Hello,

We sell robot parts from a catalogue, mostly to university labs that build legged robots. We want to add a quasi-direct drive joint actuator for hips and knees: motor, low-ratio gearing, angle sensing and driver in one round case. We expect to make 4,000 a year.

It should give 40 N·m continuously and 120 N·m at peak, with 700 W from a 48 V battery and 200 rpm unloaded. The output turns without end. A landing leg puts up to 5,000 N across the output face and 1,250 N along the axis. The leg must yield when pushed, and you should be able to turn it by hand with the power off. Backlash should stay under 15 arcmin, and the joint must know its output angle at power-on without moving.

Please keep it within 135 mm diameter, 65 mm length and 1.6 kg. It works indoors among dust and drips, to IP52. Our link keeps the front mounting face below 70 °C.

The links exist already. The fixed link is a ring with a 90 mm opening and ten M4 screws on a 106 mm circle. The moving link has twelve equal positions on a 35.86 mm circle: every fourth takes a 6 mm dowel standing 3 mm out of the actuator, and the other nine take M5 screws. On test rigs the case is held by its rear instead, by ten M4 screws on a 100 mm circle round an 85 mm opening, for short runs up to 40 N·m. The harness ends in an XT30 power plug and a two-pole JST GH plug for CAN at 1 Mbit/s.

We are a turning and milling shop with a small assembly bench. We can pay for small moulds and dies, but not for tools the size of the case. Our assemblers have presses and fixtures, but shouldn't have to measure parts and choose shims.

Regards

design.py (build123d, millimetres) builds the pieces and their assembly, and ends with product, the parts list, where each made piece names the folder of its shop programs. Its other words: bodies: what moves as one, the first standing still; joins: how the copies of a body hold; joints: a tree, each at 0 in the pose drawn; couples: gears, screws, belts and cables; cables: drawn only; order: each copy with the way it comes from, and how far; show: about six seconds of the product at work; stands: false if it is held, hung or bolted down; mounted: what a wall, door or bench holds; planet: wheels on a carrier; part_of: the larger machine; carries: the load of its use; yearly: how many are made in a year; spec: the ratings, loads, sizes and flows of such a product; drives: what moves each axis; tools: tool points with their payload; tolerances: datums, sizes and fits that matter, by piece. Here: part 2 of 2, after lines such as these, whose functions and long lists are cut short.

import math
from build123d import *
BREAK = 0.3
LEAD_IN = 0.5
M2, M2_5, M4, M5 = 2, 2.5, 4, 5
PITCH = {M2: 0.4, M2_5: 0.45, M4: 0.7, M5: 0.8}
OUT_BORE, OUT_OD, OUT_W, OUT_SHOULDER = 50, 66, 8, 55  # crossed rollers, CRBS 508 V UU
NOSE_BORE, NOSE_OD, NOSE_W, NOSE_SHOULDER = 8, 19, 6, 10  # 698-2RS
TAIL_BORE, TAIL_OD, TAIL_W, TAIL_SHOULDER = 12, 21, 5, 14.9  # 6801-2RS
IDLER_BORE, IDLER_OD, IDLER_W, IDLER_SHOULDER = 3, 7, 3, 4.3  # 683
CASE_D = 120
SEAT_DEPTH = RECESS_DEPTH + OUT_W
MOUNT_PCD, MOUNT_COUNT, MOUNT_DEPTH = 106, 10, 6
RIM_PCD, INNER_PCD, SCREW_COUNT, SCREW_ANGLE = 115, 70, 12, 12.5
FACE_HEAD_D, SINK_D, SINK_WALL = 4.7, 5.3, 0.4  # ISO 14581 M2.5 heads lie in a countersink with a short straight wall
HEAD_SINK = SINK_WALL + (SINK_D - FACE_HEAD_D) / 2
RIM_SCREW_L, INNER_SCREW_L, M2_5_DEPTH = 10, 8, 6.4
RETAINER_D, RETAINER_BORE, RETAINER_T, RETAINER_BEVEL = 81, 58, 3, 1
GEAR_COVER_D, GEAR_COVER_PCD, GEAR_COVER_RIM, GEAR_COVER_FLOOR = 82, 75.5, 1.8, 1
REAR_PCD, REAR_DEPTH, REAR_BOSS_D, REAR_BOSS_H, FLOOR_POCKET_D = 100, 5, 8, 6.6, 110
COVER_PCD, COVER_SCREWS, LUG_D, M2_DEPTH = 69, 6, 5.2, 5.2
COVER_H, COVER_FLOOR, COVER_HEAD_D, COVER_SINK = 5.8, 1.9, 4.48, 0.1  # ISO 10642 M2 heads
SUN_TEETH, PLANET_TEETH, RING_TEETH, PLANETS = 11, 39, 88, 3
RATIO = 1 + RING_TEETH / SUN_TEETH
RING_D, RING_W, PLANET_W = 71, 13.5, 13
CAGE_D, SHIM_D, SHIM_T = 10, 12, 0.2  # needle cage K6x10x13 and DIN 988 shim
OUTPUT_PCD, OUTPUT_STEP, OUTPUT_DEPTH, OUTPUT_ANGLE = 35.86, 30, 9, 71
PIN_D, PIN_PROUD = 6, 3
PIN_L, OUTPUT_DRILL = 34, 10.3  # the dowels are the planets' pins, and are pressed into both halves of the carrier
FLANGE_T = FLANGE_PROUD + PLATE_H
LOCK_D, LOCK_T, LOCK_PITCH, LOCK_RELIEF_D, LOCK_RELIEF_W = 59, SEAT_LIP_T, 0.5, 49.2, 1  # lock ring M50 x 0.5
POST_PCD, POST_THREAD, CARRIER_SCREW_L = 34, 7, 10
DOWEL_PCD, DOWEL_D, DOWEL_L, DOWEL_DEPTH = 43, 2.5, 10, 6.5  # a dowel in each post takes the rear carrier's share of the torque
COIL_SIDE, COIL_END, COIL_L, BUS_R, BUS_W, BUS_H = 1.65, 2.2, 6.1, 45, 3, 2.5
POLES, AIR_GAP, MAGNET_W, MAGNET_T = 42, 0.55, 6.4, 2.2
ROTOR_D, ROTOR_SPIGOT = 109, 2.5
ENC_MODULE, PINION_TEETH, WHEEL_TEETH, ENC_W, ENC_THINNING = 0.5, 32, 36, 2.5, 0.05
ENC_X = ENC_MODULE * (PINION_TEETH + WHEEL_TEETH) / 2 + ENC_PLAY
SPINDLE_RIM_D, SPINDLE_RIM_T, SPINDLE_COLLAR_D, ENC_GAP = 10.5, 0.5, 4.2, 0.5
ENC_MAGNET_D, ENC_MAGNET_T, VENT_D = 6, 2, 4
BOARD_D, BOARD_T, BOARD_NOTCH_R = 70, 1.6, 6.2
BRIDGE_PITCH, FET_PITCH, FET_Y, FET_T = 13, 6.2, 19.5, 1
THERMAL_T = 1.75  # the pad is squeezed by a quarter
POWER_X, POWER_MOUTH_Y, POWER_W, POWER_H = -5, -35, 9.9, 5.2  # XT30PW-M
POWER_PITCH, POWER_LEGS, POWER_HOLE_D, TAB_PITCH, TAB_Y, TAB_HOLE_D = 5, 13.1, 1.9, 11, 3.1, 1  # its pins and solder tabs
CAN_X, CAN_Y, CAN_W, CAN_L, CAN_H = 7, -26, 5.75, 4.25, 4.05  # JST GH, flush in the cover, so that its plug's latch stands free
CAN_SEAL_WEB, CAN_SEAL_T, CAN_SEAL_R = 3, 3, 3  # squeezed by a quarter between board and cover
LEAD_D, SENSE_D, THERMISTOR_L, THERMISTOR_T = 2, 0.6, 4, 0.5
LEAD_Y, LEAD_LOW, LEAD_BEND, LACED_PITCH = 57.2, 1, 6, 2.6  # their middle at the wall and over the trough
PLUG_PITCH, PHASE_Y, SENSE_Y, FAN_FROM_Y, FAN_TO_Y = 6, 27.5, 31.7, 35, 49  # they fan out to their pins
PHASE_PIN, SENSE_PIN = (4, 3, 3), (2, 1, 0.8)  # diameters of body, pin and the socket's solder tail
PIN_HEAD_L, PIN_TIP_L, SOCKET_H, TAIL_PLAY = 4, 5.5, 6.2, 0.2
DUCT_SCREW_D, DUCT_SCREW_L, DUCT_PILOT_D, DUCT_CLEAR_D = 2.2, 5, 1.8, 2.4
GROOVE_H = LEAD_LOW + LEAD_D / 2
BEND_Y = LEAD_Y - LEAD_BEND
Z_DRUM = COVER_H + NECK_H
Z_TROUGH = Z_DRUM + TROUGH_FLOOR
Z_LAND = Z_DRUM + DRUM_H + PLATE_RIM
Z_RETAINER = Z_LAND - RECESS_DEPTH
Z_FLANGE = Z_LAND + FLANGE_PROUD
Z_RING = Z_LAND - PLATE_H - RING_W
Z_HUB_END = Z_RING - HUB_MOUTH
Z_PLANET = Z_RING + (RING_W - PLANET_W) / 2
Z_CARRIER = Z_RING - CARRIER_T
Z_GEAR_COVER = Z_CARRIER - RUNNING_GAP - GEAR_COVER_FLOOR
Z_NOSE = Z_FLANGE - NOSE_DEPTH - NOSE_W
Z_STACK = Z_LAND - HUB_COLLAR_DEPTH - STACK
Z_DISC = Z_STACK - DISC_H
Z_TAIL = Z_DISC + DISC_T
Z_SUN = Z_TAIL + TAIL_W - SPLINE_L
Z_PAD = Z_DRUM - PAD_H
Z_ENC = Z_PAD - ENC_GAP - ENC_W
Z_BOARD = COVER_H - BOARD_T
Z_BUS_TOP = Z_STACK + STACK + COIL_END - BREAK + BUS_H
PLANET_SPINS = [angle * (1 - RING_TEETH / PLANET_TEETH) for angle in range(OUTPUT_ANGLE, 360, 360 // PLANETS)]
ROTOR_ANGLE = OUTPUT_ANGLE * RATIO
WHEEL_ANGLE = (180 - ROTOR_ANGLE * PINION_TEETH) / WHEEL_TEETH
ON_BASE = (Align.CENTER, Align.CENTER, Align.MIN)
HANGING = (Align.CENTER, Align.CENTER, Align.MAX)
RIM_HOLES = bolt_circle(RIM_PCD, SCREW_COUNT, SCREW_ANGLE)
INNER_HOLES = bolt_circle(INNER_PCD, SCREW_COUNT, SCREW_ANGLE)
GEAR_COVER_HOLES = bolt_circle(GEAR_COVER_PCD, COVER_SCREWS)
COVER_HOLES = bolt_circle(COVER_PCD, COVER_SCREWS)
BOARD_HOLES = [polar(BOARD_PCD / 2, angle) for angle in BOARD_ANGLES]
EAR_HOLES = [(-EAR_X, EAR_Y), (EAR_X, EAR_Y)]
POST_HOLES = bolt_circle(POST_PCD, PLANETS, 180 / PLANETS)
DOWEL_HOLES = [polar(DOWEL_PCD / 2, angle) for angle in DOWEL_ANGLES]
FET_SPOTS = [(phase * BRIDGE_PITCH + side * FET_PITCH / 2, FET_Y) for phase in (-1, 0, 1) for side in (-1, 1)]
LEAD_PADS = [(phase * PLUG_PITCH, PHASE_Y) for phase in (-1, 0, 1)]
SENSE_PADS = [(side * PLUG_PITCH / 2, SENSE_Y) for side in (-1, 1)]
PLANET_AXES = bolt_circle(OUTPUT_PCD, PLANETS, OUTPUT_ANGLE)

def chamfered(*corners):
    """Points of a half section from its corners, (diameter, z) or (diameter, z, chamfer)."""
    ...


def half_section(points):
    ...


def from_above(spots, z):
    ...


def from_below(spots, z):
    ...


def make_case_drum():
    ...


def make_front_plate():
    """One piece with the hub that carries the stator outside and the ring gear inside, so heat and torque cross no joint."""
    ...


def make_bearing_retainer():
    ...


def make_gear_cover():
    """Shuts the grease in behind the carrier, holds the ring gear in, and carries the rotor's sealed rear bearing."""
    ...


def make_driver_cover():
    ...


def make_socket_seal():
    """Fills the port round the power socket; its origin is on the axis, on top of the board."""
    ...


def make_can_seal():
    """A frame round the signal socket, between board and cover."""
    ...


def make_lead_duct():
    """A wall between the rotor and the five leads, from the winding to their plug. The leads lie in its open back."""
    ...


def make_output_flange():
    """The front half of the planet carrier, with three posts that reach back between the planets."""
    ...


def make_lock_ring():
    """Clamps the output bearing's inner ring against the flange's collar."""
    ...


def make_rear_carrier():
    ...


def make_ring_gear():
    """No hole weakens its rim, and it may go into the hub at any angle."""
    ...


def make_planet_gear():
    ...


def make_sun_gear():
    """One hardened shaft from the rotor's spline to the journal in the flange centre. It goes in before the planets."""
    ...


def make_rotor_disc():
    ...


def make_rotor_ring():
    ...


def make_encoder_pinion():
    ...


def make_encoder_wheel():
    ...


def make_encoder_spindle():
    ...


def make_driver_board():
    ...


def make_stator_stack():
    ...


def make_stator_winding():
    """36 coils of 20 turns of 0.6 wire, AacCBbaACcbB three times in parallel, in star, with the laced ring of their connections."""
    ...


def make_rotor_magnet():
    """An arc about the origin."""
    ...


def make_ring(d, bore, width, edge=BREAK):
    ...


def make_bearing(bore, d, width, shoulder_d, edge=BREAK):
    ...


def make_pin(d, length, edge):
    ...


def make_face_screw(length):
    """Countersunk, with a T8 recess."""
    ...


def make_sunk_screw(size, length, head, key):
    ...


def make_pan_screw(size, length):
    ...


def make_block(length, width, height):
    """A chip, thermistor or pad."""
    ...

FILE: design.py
def make_power_socket():
    """XT30PW-M, with its mouth at the origin, facing -Y."""
    width, depth, height, wall, pin_d, tab = POWER_W, 9, POWER_H, 0.6, 1.6, 0.6
    with BuildPart() as socket:
        Box(width, depth, height, align=(Align.CENTER, Align.MIN, Align.MIN))
        with BuildSketch(Plane.XZ) as mouth:
            with Locations((0, height / 2)):
                Rectangle(width - 2 * wall, height - 2 * wall)
            chamfer(mouth.vertices().group_by(Axis.X)[0], 2 * wall)
        extrude(amount=2 - depth, mode=Mode.SUBTRACT)
        for x in (-POWER_PITCH / 2, POWER_PITCH / 2):
            with Locations(Location((x, 1, height / 2), (-90, 0, 0))):
                Cylinder(pin_d / 2, POWER_LEGS - 1, align=ON_BASE)
            with Locations((x, POWER_LEGS)):
                Box(pin_d + 0.2, pin_d + 0.2, height / 2 + 1, align=ON_BASE)
                Cylinder(pin_d / 2, BOARD_T + LEAD_IN, align=HANGING)
        with Locations((0, TAB_Y)):
            Box(TAB_PITCH + tab, tab, wall, align=ON_BASE)
            with GridLocations(TAB_PITCH, 0, 2, 1):
                Box(tab, tab, BOARD_T + LEAD_IN, align=HANGING)
    return socket.part


def make_can_socket():
    """JST GH BM02B, standing on the origin with its mouth up."""
    with BuildPart() as socket:
        Box(CAN_W, CAN_L, CAN_H, align=ON_BASE)
        with Locations((0, 0, 1)):
            Box(CAN_W - 1.8, CAN_L - 1.4, CAN_H, align=ON_BASE, mode=Mode.SUBTRACT)
    return socket.part


def make_plug_pin(sizes, lead_d):
    """A bullet pin that hangs from the origin; its lead is soldered into the slot across its head."""
    body_d, pin_d, _ = sizes
    with BuildPart() as pin:
        revolve(half_section(chamfered((0, 0), (body_d, 0), (body_d, -PIN_HEAD_L), (pin_d, -PIN_HEAD_L),
                                       (pin_d, -PIN_HEAD_L - PIN_TIP_L, pin_d / 4), (0, -PIN_HEAD_L - PIN_TIP_L))), Axis.Z)
        Box(lead_d, body_d, (LEAD_D + lead_d) / 2, align=HANGING, mode=Mode.SUBTRACT)
    return pin.part


def make_plug_socket(sizes):
    body_d, pin_d, tail_d = sizes
    floor, tail = SOCKET_H - PIN_TIP_L, -BOARD_T - BREAK
    with BuildPart() as socket:
        revolve(half_section(chamfered((0, floor), (pin_d, floor), (pin_d, SOCKET_H, BREAK), (body_d, SOCKET_H), (body_d, 0),
                                       (tail_d, 0), (tail_d, tail), (0, tail))), Axis.Z)
    return socket.part


def on_axis(z, angle=0, x=0):
    return Location((x, 0, z), (0, 0, angle))


def motor_lead(pad, d, finish, start_z):
    """From the winding over the duct's hood, down its back and under its roof to a pin."""
    pad_x, pad_y = pad
    x, low = pad_x * LACED_PITCH / PLUG_PITCH, Z_TROUGH + LEAD_LOW
    start_y = math.sqrt((BUS_R + BUS_W / 2) ** 2 - x ** 2)
    out, down, back = [0, 1, 0], [0, 0, -1], [0, -1, 0]
    way = [(x, start_y, start_z, out), (x, BEND_Y, start_z, out), (x, LEAD_Y, start_z - LEAD_BEND, down), (x, LEAD_Y, low + LEAD_BEND, down),
           (x, BEND_Y, low, back), (x, FAN_TO_Y, low, back), (pad_x, FAN_FROM_Y, low, back), (pad_x, pad_y, low, back)]
    return {"d": d, "finish": finish, "through": [["case", spot, heading] for *spot, heading in way]}


def face_screw(length, grams):
    thread = {"male": True, "d": M2_5, "pitch": PITCH[M2_5], "from": [0, 0, (M2_5 - FACE_HEAD_D) / 2], "to": [0, 0, -length]}
    return {"bought": f"hexalobular countersunk screw ISO 14581 M2.5x{length}, 10.9", "material": "steel", "finish": "blackened steel",
            "grams": grams, "threads": [thread]}


def lock_thread(male, z):
    return [{"male": male, "d": OUT_BORE, "pitch": LOCK_PITCH, "from": [0, 0, z], "to": [0, 0, z + LOCK_T]}]


def hardened_pin(d, length, grams, finish="steel"):
    return {"bought": f"hardened ground dowel pin {d} m6 x {length}", "material": "bearing steel 100Cr6", "finish": finish, "grams": grams}


def contact(name, grams):
    return {"bought": name, "material": "brass", "finish": "gold", "grams": grams}


def copies(name, count):
    return [f"{name}-{k + 1}" for k in range(count)]


def rings(bearing):
    return [f"{bearing} inner-1", f"{bearing} outer-1"]


if __name__ == "__main__":
    out_inner, out_outer = make_bearing(OUT_BORE, OUT_OD, OUT_W, OUT_SHOULDER)
    nose_inner, nose_outer = make_bearing(NOSE_BORE, NOSE_OD, NOSE_W, NOSE_SHOULDER, 0.15)
    tail_inner, tail_outer = make_bearing(TAIL_BORE, TAIL_OD, TAIL_W, TAIL_SHOULDER)
    idler_inner, idler_outer = make_bearing(IDLER_BORE, IDLER_OD, IDLER_W, IDLER_SHOULDER, 0.15)
    planet, magnet = make_planet_gear(), make_rotor_magnet()
    cage, shim = make_ring(CAGE_D, PIN_D + 0.03, PLANET_W), make_ring(SHIM_D, PIN_D + 0.1, SHIM_T, 0.02)
    planet_pin, dowel = make_pin(PIN_D, PIN_L, 0.4), make_pin(DOWEL_D, DOWEL_L, 0.25)
    enc_magnet = make_pin(ENC_MAGNET_D, ENC_MAGNET_T, 0.15)
    rim_screw, inner_screw, carrier_screw = (make_face_screw(length) for length in (RIM_SCREW_L, INNER_SCREW_L, CARRIER_SCREW_L))
    cover_screw, gear_cover_screw = (make_sunk_screw(M2, length, COVER_HEAD_D, 1.3) for length in (10, 6))
    board_screw, duct_screw = make_pan_screw(M2, 6), make_pan_screw(DUCT_SCREW_D, DUCT_SCREW_L)
    phase_pin, phase_socket = make_plug_pin(PHASE_PIN, LEAD_D), make_plug_socket(PHASE_PIN)
    sense_pin, sense_socket = make_plug_pin(SENSE_PIN, SENSE_D), make_plug_socket(SENSE_PIN)
    mosfet, encoder_chip = make_block(5.15, 6, FET_T), make_block(4.4, 5, 1.1)
    thermal_pad = make_block(3 * BRIDGE_PITCH, 8, THERMAL_T)
    carrier_turn = on_axis(0, OUTPUT_ANGLE)

    assembly = Compound(children=[
        on_axis(Z_DRUM) * make_case_drum(),  # Case drum-1
        on_axis(Z_LAND) * make_front_plate(),  # Front plate-1
        on_axis(Z_RETAINER) * make_bearing_retainer(),  # Bearing retainer-1
        on_axis(Z_GEAR_COVER) * make_gear_cover(),  # Gear cover-1
        *[place * gear_cover_screw for place in from_below(GEAR_COVER_HOLES, Z_HUB_END - GEAR_COVER_RIM + COVER_SINK)],  # Gear cover screw
        on_axis(0) * make_driver_cover(),  # Driver cover-1
        on_axis(Z_RING) * make_ring_gear(),  # Ring gear-1
        *[place * rim_screw for place in from_above(RIM_HOLES, Z_LAND - HEAD_SINK)],  # Rim screw
        *[place * inner_screw for place in from_above(INNER_HOLES, Z_RETAINER + RETAINER_T - HEAD_SINK)],  # Inner screw
        *[place * cover_screw for place in from_below(COVER_HOLES, COVER_SINK)],  # Cover screw
        on_axis(Z_STACK) * make_stator_stack(),  # Stator stack-1
        on_axis(Z_STACK) * make_stator_winding(),  # Stator winding-1
        Location((0, BUS_R, Z_BUS_TOP)) * make_block(THERMISTOR_L, BUS_W, THERMISTOR_T),  # Thermistor-1
        on_axis(Z_FLANGE, OUTPUT_ANGLE) * make_output_flange(),  # Output flange-1
        on_axis(Z_CARRIER, OUTPUT_ANGLE) * make_rear_carrier(),  # Rear carrier-1
        *[carrier_turn * place * carrier_screw for place in from_below(POST_HOLES, Z_CARRIER + COVER_SINK)],  # Carrier screw
        *[carrier_turn * place * dowel for place in from_above(DOWEL_HOLES, Z_CARRIER)],  # Carrier dowel
        *[place * planet_pin for place in from_above(PLANET_AXES, Z_FLANGE + PIN_PROUD - PIN_L)],  # Planet pin
        *[place * on_axis(0, spin) * planet for place, spin in zip(from_above(PLANET_AXES, Z_PLANET), PLANET_SPINS)],  # Planet gear
        *[place * cage for place in from_above(PLANET_AXES, Z_PLANET)],  # Needle cage
        *[place * shim for z in (Z_RING + RING_W - SHIM_T, Z_RING) for place in from_above(PLANET_AXES, z)],  # Planet shim
        on_axis(Z_LAND - SEAT_DEPTH) * out_inner,  # Output bearing inner-1
        on_axis(Z_LAND - SEAT_DEPTH) * out_outer,  # Output bearing outer-1
        on_axis(Z_FLANGE - FLANGE_T, OUTPUT_ANGLE) * make_lock_ring(),  # Lock ring-1
        on_axis(Z_DISC, ROTOR_ANGLE) * make_rotor_disc(),  # Rotor disc-1
        on_axis(Z_STACK - ROTOR_SPIGOT) * make_rotor_ring(),  # Rotor ring-1
        *[on_axis(Z_STACK, ROTOR_ANGLE + 360 * k / POLES) * magnet for k in range(POLES)],  # Rotor magnet
        on_axis(Z_SUN, ROTOR_ANGLE) * make_sun_gear(),  # Sun gear-1
        on_axis(Z_NOSE) * nose_inner,  # Front rotor bearing inner-1
        on_axis(Z_NOSE) * nose_outer,  # Front rotor bearing outer-1
        on_axis(Z_TAIL) * tail_inner,  # Rear rotor bearing inner-1
        on_axis(Z_TAIL) * tail_outer,  # Rear rotor bearing outer-1
        on_axis(Z_ENC, ROTOR_ANGLE) * make_encoder_pinion(),  # Encoder pinion-1
        on_axis(Z_ENC, WHEEL_ANGLE, ENC_X) * make_encoder_wheel(),  # Encoder wheel-1
        on_axis(Z_ENC, WHEEL_ANGLE, ENC_X) * make_encoder_spindle(),  # Encoder spindle-1
        on_axis(Z_PAD, 0, ENC_X) * idler_inner,  # Encoder bearing inner-1
        on_axis(Z_PAD, 0, ENC_X) * idler_outer,  # Encoder bearing outer-1
        on_axis(Z_ENC) * enc_magnet,  # Encoder magnet-1
        on_axis(Z_ENC - SPINDLE_RIM_T, 0, ENC_X) * enc_magnet,  # Encoder magnet-2
        on_axis(Z_TROUGH) * make_lead_duct(),  # Lead duct-1
        *[place * duct_screw for place in from_below(EAR_HOLES, Z_DRUM)],  # Duct screw
        *[place * phase_pin for place in from_above(LEAD_PADS, Z_TROUGH + GROOVE_H)],  # Phase pin
        *[place * sense_pin for place in from_above(SENSE_PADS, Z_TROUGH + GROOVE_H)],  # Sense pin
        *[place * phase_socket for place in from_above(LEAD_PADS, COVER_H)],  # Phase socket
        *[place * sense_socket for place in from_above(SENSE_PADS, COVER_H)],  # Sense socket
        on_axis(COVER_H) * make_socket_seal(),  # Socket seal-1
        on_axis(Z_BOARD) * make_driver_board(),  # Driver board-1
        *[place * board_screw for place in from_below(BOARD_HOLES, Z_BOARD)],  # Board screw
        *[place * mosfet for place in from_below(FET_SPOTS, Z_BOARD)],  # MOSFET
        *[on_axis(COVER_H, 0, x) * encoder_chip for x in (0, ENC_X)],  # Encoder chip
        Location((POWER_X, POWER_MOUTH_Y, COVER_H)) * make_power_socket(),  # Power socket-1
        Location((CAN_X, CAN_Y, Z_BOARD), (180, 0, 0)) * make_can_socket(),  # CAN socket-1
        Location((CAN_X, CAN_Y, (COVER_FLOOR + Z_BOARD - CAN_SEAL_T) / 2)) * make_can_seal(),  # CAN seal-1
        Location((0, FET_Y, COVER_FLOOR)) * thermal_pad,  # Thermal pad-1
    ])

UP, DOWN = [0, 0, 1], [0, 0, -1]
BLACK, BRIGHT = "#1d1c1b anodised aluminium", "anodised aluminium"
STATOR = "frameless motor stator 100x80x17, 36 slots, wound, 48 V 700 W, class B"
OUT_BEARING = "sealed crossed roller bearing CRBS 508 V UU 50x66x8"
NOSE_BEARING = "sealed ball bearing 698-2RS 8x19x6"
TAIL_BEARING = "sealed ball bearing 6801-2RS 12x21x5"
PLUG_PINS = copies("Phase pin", 3) + copies("Sense pin", 2)
BOARD_TOP_PARTS = [*copies("Encoder chip", 2), *copies("Phase socket", 3), *copies("Sense socket", 2), "Power socket-1"]
BOARD_UNDER_PARTS = [*copies("MOSFET", 6), "CAN socket-1"]

product = {
    "name": "Quasi-direct drive joint actuator, 120 N m",
    "yearly": 4000,
    "pieces": {
        "Case drum": {"folder": "case_drum", "material": "aluminium 6061-T6", "finish": BLACK},
        # Only its threads and seats are bare; its other hollows are anodised
        "Front plate": {"folder": "front_plate", "material": "aluminium 6061-T6", "finish": BLACK, "inside": "aluminium"},
        "Bearing retainer": {"folder": "bearing_retainer", "material": "aluminium 6061-T6", "finish": BLACK},
        "Gear cover": {"folder": "gear_cover", "material": "aluminium 6061-T6", "finish": "aluminium"},
        "Driver cover": {"folder": "driver_cover", "material": "aluminium 6061-T6", "finish": BLACK},
        "Output flange": {"folder": "output_flange", "material": "aluminium 7075-T6", "finish": BRIGHT, "threads": lock_thread(True, -FLANGE_T)},
        "Rear carrier": {"folder": "rear_carrier", "material": "aluminium 7075-T6", "finish": "aluminium"},
        "Ring gear": {"folder": "ring_gear", "material": "alloy steel 42CrMo4", "finish": "steel"},
        "Planet gear": {"folder": "planet_gear", "material": "case-hardening steel 16MnCr5", "finish": "steel"},
        "Sun gear": {"folder": "sun_gear", "material": "case-hardening steel 16MnCr5", "finish": "#96938d steel"},
        "Lock ring": {"folder": "lock_ring", "material": "stainless steel 303", "finish": "stainless steel", "threads": lock_thread(False, 0)},
        "Rotor disc": {"folder": "rotor_disc", "material": "aluminium 7075-T6", "finish": "aluminium"},
        "Rotor ring": {"folder": "rotor_ring", "material": "mild steel S235", "finish": "zinc steel"},
        "Encoder pinion": {"folder": "encoder_pinion", "material": "acetal (POM)", "finish": "white plastic"},
        "Encoder wheel": {"folder": "encoder_wheel", "material": "PA6", "finish": "#e8dfc4 plastic"},
        "Encoder spindle": {"folder": "encoder_spindle", "material": "brass C360", "finish": "brass"},
        "Lead duct": {"folder": "lead_duct", "material": "PBT-GF30 V0", "finish": "black plastic"},
        "Socket seal": {"folder": "socket_seal", "material": "silicone", "finish": "black rubber"},
        "CAN seal": {"folder": "can_seal", "material": "silicone", "finish": "black rubber"},
        "Driver board": {"folder": "driver_board", "material": "FR4", "finish": "green plastic"},
        # The epoxy coat that insulates the teeth from the coils is part of the stack
        "Stator stack": {"bought": STATOR, "material": "electrical steel", "finish": "steel", "grams": 225},
        "Stator winding": {"bought": STATOR, "material": "copper", "finish": "copper", "grams": 90},
        "Rotor magnet": {"bought": "arc magnet N45SH 6.4x2.2x17", "material": "NdFeB", "finish": "nickel", "grams": 1.8},
        "Thermistor": {"bought": "flat NTC thermistor 10k", "material": "epoxy", "finish": "black plastic", "grams": 0.02},
        "Output bearing inner": {"bought": OUT_BEARING, "material": "steel", "finish": "steel", "grams": 27},
        "Output bearing outer": {"bought": OUT_BEARING, "material": "steel", "finish": "blackened steel", "grams": 57},
        "Front rotor bearing inner": {"bought": NOSE_BEARING, "material": "steel", "finish": "steel", "grams": 1.3},
        "Front rotor bearing outer": {"bought": NOSE_BEARING, "material": "steel", "finish": "blackened steel", "grams": 5.9},
        "Rear rotor bearing inner": {"bought": TAIL_BEARING, "material": "steel", "finish": "steel", "grams": 2},
        "Rear rotor bearing outer": {"bought": TAIL_BEARING, "material": "steel", "finish": "steel", "grams": 4},
        "Encoder bearing inner": {"bought": "BEARING 683"},
        "Encoder bearing outer": {"bought": "BEARING 683"},
        "Needle cage": {"bought": "needle roller bearing cage K6x10x13, needles sorted 0 to -2 µm", "material": "steel", "finish": "steel", "grams": 2},
        "Planet shim": {"bought": "shim washer DIN 988 6x12x0.2", "material": "spring steel", "finish": "steel", "grams": 0.13},
        "Planet pin": hardened_pin(PIN_D, PIN_L, 7.5, "#8f8a85 steel"),
        "Carrier dowel": hardened_pin(DOWEL_D, DOWEL_L, 0.4),
        "Encoder magnet": {"bought": "MAGNET 6x2"},  # magnetised across its diameter
        "Rim screw": face_screw(RIM_SCREW_L, 0.4),
        "Inner screw": face_screw(INNER_SCREW_L, 0.35),
        "Cover screw": {"bought": "ISO10642 M2x10", "finish": "blackened steel"},
        "Gear cover screw": {"bought": "ISO10642 M2x6", "finish": "blackened steel"},
        "Carrier screw": face_screw(CARRIER_SCREW_L, 0.4),
        "Board screw": {"bought": "ISO7045 M2x6"},
        "Duct screw": {"bought": "thread-forming pan screw for plastics 2.2x5", "material": "steel", "finish": "zinc steel", "grams": 0.3,
                       "threads": [{"male": True, "d": DUCT_SCREW_D, "pitch": -1, "from": [0, 0, 0], "to": [0, 0, -DUCT_SCREW_L]}]},
        "Phase pin": contact("bullet contact pin 3 mm, 35 A, 70 A for 10 s", 0.6),
        "Phase socket": contact("bullet contact socket 3 mm with solder tail, 35 A, 70 A for 10 s", 0.4),
        "Sense pin": contact("contact pin 1 mm", 0.12),
        "Sense socket": contact("contact socket 1 mm with solder tail", 0.12),
        "MOSFET": {"bought": "MOSFET BSC035N10NS5 100 V 100 A", "material": "epoxy", "finish": "black plastic", "grams": 0.1},
        "Encoder chip": {"bought": "magnetic encoder chip AS5047D, 14 bit", "material": "epoxy", "finish": "black plastic", "grams": 0.06},
        "Power socket": {"bought": "power connector XT30PW-M 15 A, 30 A peak", "material": "PA6", "finish": "yellow plastic", "grams": 1.2},
        "CAN socket": {"bought": "signal connector JST GH BM02B-GHS-TBT", "material": "PA6", "finish": "white plastic", "grams": 0.15},
        "Thermal pad": {"bought": "thermal pad 39x8x1.75, 6 W/mK", "material": "silicone", "finish": "#7f9fc4 rubber", "grams": 1.4},
    },
    "bodies": {
        "case": ["Case drum-1"],
        "output": ["Output flange-1", "Lock ring-1", "Rear carrier-1", *copies("Carrier screw", PLANETS), *copies("Carrier dowel", PLANETS),
                   *copies("Planet pin", PLANETS), *copies("Planet shim", 2 * PLANETS), "Output bearing inner-1", "Front rotor bearing outer-1"],
        "rotor": ["Rotor disc-1", "Rotor ring-1", *copies("Rotor magnet", POLES), "Sun gear-1",
                  "Front rotor bearing inner-1", "Rear rotor bearing inner-1", "Encoder pinion-1", "Encoder magnet-1"],
        # A needle cage turns at five eighths of its planet's speed
        **{f"planet {k}": [f"Planet gear-{k}", f"Needle cage-{k}"] for k in range(1, PLANETS + 1)},
        "encoder wheel": ["Encoder wheel-1", "Encoder spindle-1", "Encoder magnet-2", "Encoder bearing inner-1"],
    },
    # The lock ring and each screw in metal go in with threadlocker, and the seams of drum and covers with liquid gasket; neither is listed
    "joins": [
        ["Stator stack-1", "Front plate-1", "press"],
        ["Ring gear-1", "Front plate-1", "press"],
        ["Thermistor-1", "Stator winding-1", "glue"],
        *[[pin, half, "press"] for pin in copies("Planet pin", PLANETS) + copies("Carrier dowel", PLANETS) for half in ("Output flange-1", "Rear carrier-1")],
        ["Output bearing outer-1", "Front plate-1", "press"],
        ["Front rotor bearing outer-1", "Output flange-1", "glue"],
        ["Front rotor bearing inner-1", "Sun gear-1", "press"],
        ["Rear rotor bearing outer-1", "Gear cover-1", "glue"],
        ["Rear rotor bearing inner-1", "Rotor disc-1", "glue"],  # retaining compound, which sets after the sun is pressed in
        ["Encoder bearing outer-1", "Case drum-1", "glue"],
        ["Encoder bearing inner-1", "Encoder spindle-1", "glue"],
        ["Rotor ring-1", "Rotor disc-1", "press"],
        *[[pole, "Rotor ring-1", "glue"] for pole in copies("Rotor magnet", POLES)],
        ["Sun gear-1", "Rotor disc-1", "press"],  # retaining compound fills the flanks and shuts the grease in
        ["Encoder pinion-1", "Rotor disc-1", "press"],
        ["Encoder wheel-1", "Encoder spindle-1", "press"],
        ["Encoder magnet-1", "Rotor disc-1", "glue"],
        ["Encoder magnet-2", "Encoder spindle-1", "glue"],
        ["Lead duct-1", "Front plate-1", "glue"],
        *[[pin, "Lead duct-1", "glue"] for pin in PLUG_PINS],
        *[[part, "Driver board-1", "solder"] for part in BOARD_TOP_PARTS + BOARD_UNDER_PARTS],
        ["Thermal pad-1", "Driver cover-1", "glue"],  # it clings by its own tack
    ],
    # The carrier's halves are screwed together, their pin and dowel holes are drilled and reamed through both, and they stay a pair
    "tolerances": {"together": [["Output flange", "Rear carrier"]]},
    "joints": [
        {"name": "output", "type": "hinge", "on": "case", "moves": "output", "at": [0, 0, Z_LAND - SEAT_DEPTH + OUT_W / 2], "axis": UP},
        {"name": "rotor", "type": "hinge", "on": "case", "moves": "rotor", "at": [0, 0, Z_TAIL + TAIL_W / 2], "axis": UP},
        *[{"name": f"planet {k}", "type": "hinge", "on": "output", "moves": f"planet {k}", "at": [x, y, Z_PLANET + PLANET_W / 2], "axis": UP}
          for k, (x, y) in enumerate(PLANET_AXES, 1)],
        {"name": "encoder wheel", "type": "hinge", "on": "case", "moves": "encoder wheel", "at": [ENC_X, 0, Z_PAD + IDLER_W / 2], "axis": UP},
    ],
    "couples": [
        *[{"follows": f"planet {k}", "drive": "output", "ratio": -RING_TEETH / PLANET_TEETH, "between": [f"Planet gear-{k}", "Ring gear-1"], "planet": True}
          for k in range(1, PLANETS + 1)],
        {"follows": "rotor", "drive": "output", "ratio": RATIO, "between": ["Sun gear-1", "Planet gear-1"], "planet": True},
        {"follows": "encoder wheel", "drive": "rotor", "ratio": -PINION_TEETH / WHEEL_TEETH, "between": ["Encoder wheel-1", "Encoder pinion-1"]},
    ],
    "drives": [{"joint": "output", "by": ["Stator stack-1", "Rotor magnet-1"], "rated": 40, "peak": 120, "speed": 1200, "brake": False}],
    # The payload is what the rated torque holds on a 0.3 m link, which belongs to the robot
    "tools": [{"on": "Output flange-1", "at": [0, 0, Z_FLANGE], "payload_kg": 13.6}],
    # Supply: 48 V (15 to 60 V) through the XT30 socket J1, 17 A at rated power; the controller holds 15 A on average and 30 A at most.
    # Fuse and contactor are the robot's.
    # Braking: the robot's battery or clamp takes the energy. If the bus is cut, the controller opens the bridge at 65 V; the back-EMF stays
    # under 45 V, and the diode D1 holds the last of the winding's current under 97 V. Only parts of 100 V hang on the bus.
    # Rails: 12 V 0.2 A from the step-down converter U5 for the gate driver; 3.3 V 0.15 A from the converter U6 for controller, encoders and CAN.
    # Motor: 27 A rated and 90 A peak (19 and 64 A rms) from the bridge Q1 to Q6 under the gate driver U2, by J3 and three 16 AWG PTFE leads.
    # Thermistor: two 30 AWG leads to J4, read by the controller U1, which limits the current at 130 C. Encoders U3 and U4 sit on the board.
    # Commands: CAN at 1 Mbit/s through the GH socket J2 and the transceiver U7. There is no brake and no stop input.
    # Heat: the hot winding's 121 W at rated torque cross coils and teeth (0.27 K/W) and the plate with its hub (0.1 K/W) into the link,
    # which must keep the mounting land under 85 C. The bridge's 7 W leave through pad and cover, with the board up to 20 K over the case.
    # The leads come with their pins soldered on, and are bedded in the duct with silicone before the drum goes over it
    "cables": [
        *[motor_lead(pad, LEAD_D, f"{colour} plastic", Z_BUS_TOP) for pad, colour in zip(LEAD_PADS, ("red", "yellow", "blue"))],
        *[motor_lead(pad, SENSE_D, "white plastic", Z_BUS_TOP + THERMISTOR_T / 2) for pad in SENSE_PADS],
    ],
    # The gears are greased before their cover goes on. The rotor is lowered in a guide against its magnets' pull,
    # and pressed onto the sun while an anvil backs the shaft end in the flange centre
    "order": [
        {"group": "flange", "steps": [
            {"put": ["Output flange-1"]},
            {"put": copies("Planet pin", PLANETS), "from": UP, "travel": 35},
            {"put": copies("Carrier dowel", PLANETS), "from": DOWN, "travel": 15},
            {"put": rings("Front rotor bearing"), "from": DOWN, "travel": 30},
            {"put": rings("Output bearing"), "from": DOWN, "travel": 30},
            {"put": ["Lock ring-1"], "from": DOWN, "travel": 25}]},
        {"group": "stator", "steps": [
            {"put": ["Stator stack-1", "Stator winding-1"]},
            {"put": ["Thermistor-1"], "from": UP, "travel": 10}]},
        {"group": "rotor", "steps": [
            {"put": ["Rotor disc-1"]},
            {"put": ["Encoder pinion-1"], "from": DOWN, "travel": 10},
            {"put": ["Encoder magnet-1"], "from": DOWN, "travel": 10},
            {"put": ["Rotor ring-1"], "from": UP, "travel": 30},
            {"put": copies("Rotor magnet", POLES), "from": UP, "travel": 25}]},

        {"group": "drive", "steps": [
            {"put": ["Front plate-1"]},
            {"put": ["Ring gear-1"], "from": DOWN, "travel": 25},
            {"put": ["@stator"], "from": DOWN, "travel": 35},
            {"put": ["@flange"], "from": UP, "travel": 35},
            {"put": ["Bearing retainer-1"], "from": UP, "travel": 15},
            {"put": copies("Inner screw", SCREW_COUNT), "from": UP, "travel": 20},
            {"put": ["Sun gear-1"], "from": DOWN, "travel": 35},
            {"put": copies("Planet shim", 2 * PLANETS)[:PLANETS], "from": DOWN, "travel": 25},
            {"put": copies("Needle cage", PLANETS), "from": DOWN, "travel": 25},
            {"put": copies("Planet gear", PLANETS), "from": DOWN, "travel": 30},
            {"put": copies("Planet shim", 2 * PLANETS)[PLANETS:], "from": DOWN, "travel": 15},
            {"put": ["Rear carrier-1"], "from": DOWN, "travel": 15},
            {"put": copies("Carrier screw", PLANETS), "from": DOWN, "travel": 20},
            {"put": ["Gear cover-1"], "from": DOWN, "travel": 15},
            {"put": copies("Gear cover screw", COVER_SCREWS), "from": DOWN, "travel": 15},
            {"put": rings("Rear rotor bearing"), "from": DOWN, "travel": 15},
            {"put": ["@rotor"], "from": DOWN, "travel": 35},
            {"put": ["Lead duct-1"], "from": [0, 1, 0], "travel": 40},
            {"put": PLUG_PINS, "from": DOWN, "travel": 15}]},
        {"group": "encoder wheel", "steps": [
            {"put": ["Encoder spindle-1"]},
            {"put": ["Encoder wheel-1"], "from": UP, "travel": 10},
            {"put": ["Encoder magnet-2"], "from": DOWN, "travel": 10}]},
        {"group": "driver", "steps": [
            {"put": ["Driver board-1"]},
            {"put": BOARD_UNDER_PARTS, "from": DOWN, "travel": 10},
            {"put": BOARD_TOP_PARTS, "from": UP, "travel": 10},
            {"put": ["CAN seal-1"], "from": DOWN, "travel": 10},
            {"put": ["Socket seal-1"], "from": [0, -1, 0], "travel": 15}]},
        {"group": "cover", "steps": [
            {"put": ["Driver cover-1"]},
            {"put": ["Thermal pad-1"], "from": UP, "travel": 10}]},
        {"put": ["Case drum-1"]},
        {"put": ["@drive"], "from": UP, "travel": 45},
        {"put": copies("Rim screw", SCREW_COUNT), "from": UP, "travel": 20},
        {"put": copies("Duct screw", len(EAR_HOLES)), "from": DOWN, "travel": 20},
        {"put": rings("Encoder bearing"), "from": DOWN, "travel": 15},
        {"put": ["@encoder wheel"], "from": DOWN, "travel": 15},
        {"put": ["@driver"], "from": DOWN, "travel": 15},
        {"put": copies("Board screw", len(BOARD_HOLES)), "from": DOWN, "travel": 15},
        {"put": ["@cover"], "from": DOWN, "travel": 15},
        {"put": copies("Cover screw", COVER_SCREWS), "from": DOWN, "travel": 15},
    ],
    "show": [
        {"move": {"output": 120}, "seconds": 1.5},
        {"move": {"output": -60}, "seconds": 1.5},
        {"move": {"output": 360}, "seconds": 3},
    ],
    "stands": False,
    "mounted": ["Front plate-1"],
    "part_of": "legged robot",
    "carries": [{"on": ["Output flange-1"], "newtons": 1250}],
    "spec": {
        "size": [CASE_D, CASE_D, Z_FLANGE + PIN_PROUD], "grams": 1420, "volts": 48, "watts": 700, "ip": 52,
        "mates": [["Front plate-1", f"PCD {MOUNT_PCD}"], ["Output flange-1", f"PCD {OUTPUT_PCD}"], ["Case drum-1", f"PCD {REAR_PCD}"]],
        "loads": [{"joint": "output", "newton_metres": 120},
                  {"on": "Output flange-1", "newtons": 5000, "way": [1, 0, 0], "at": [0, 0, Z_FLANGE]}],
    },
}
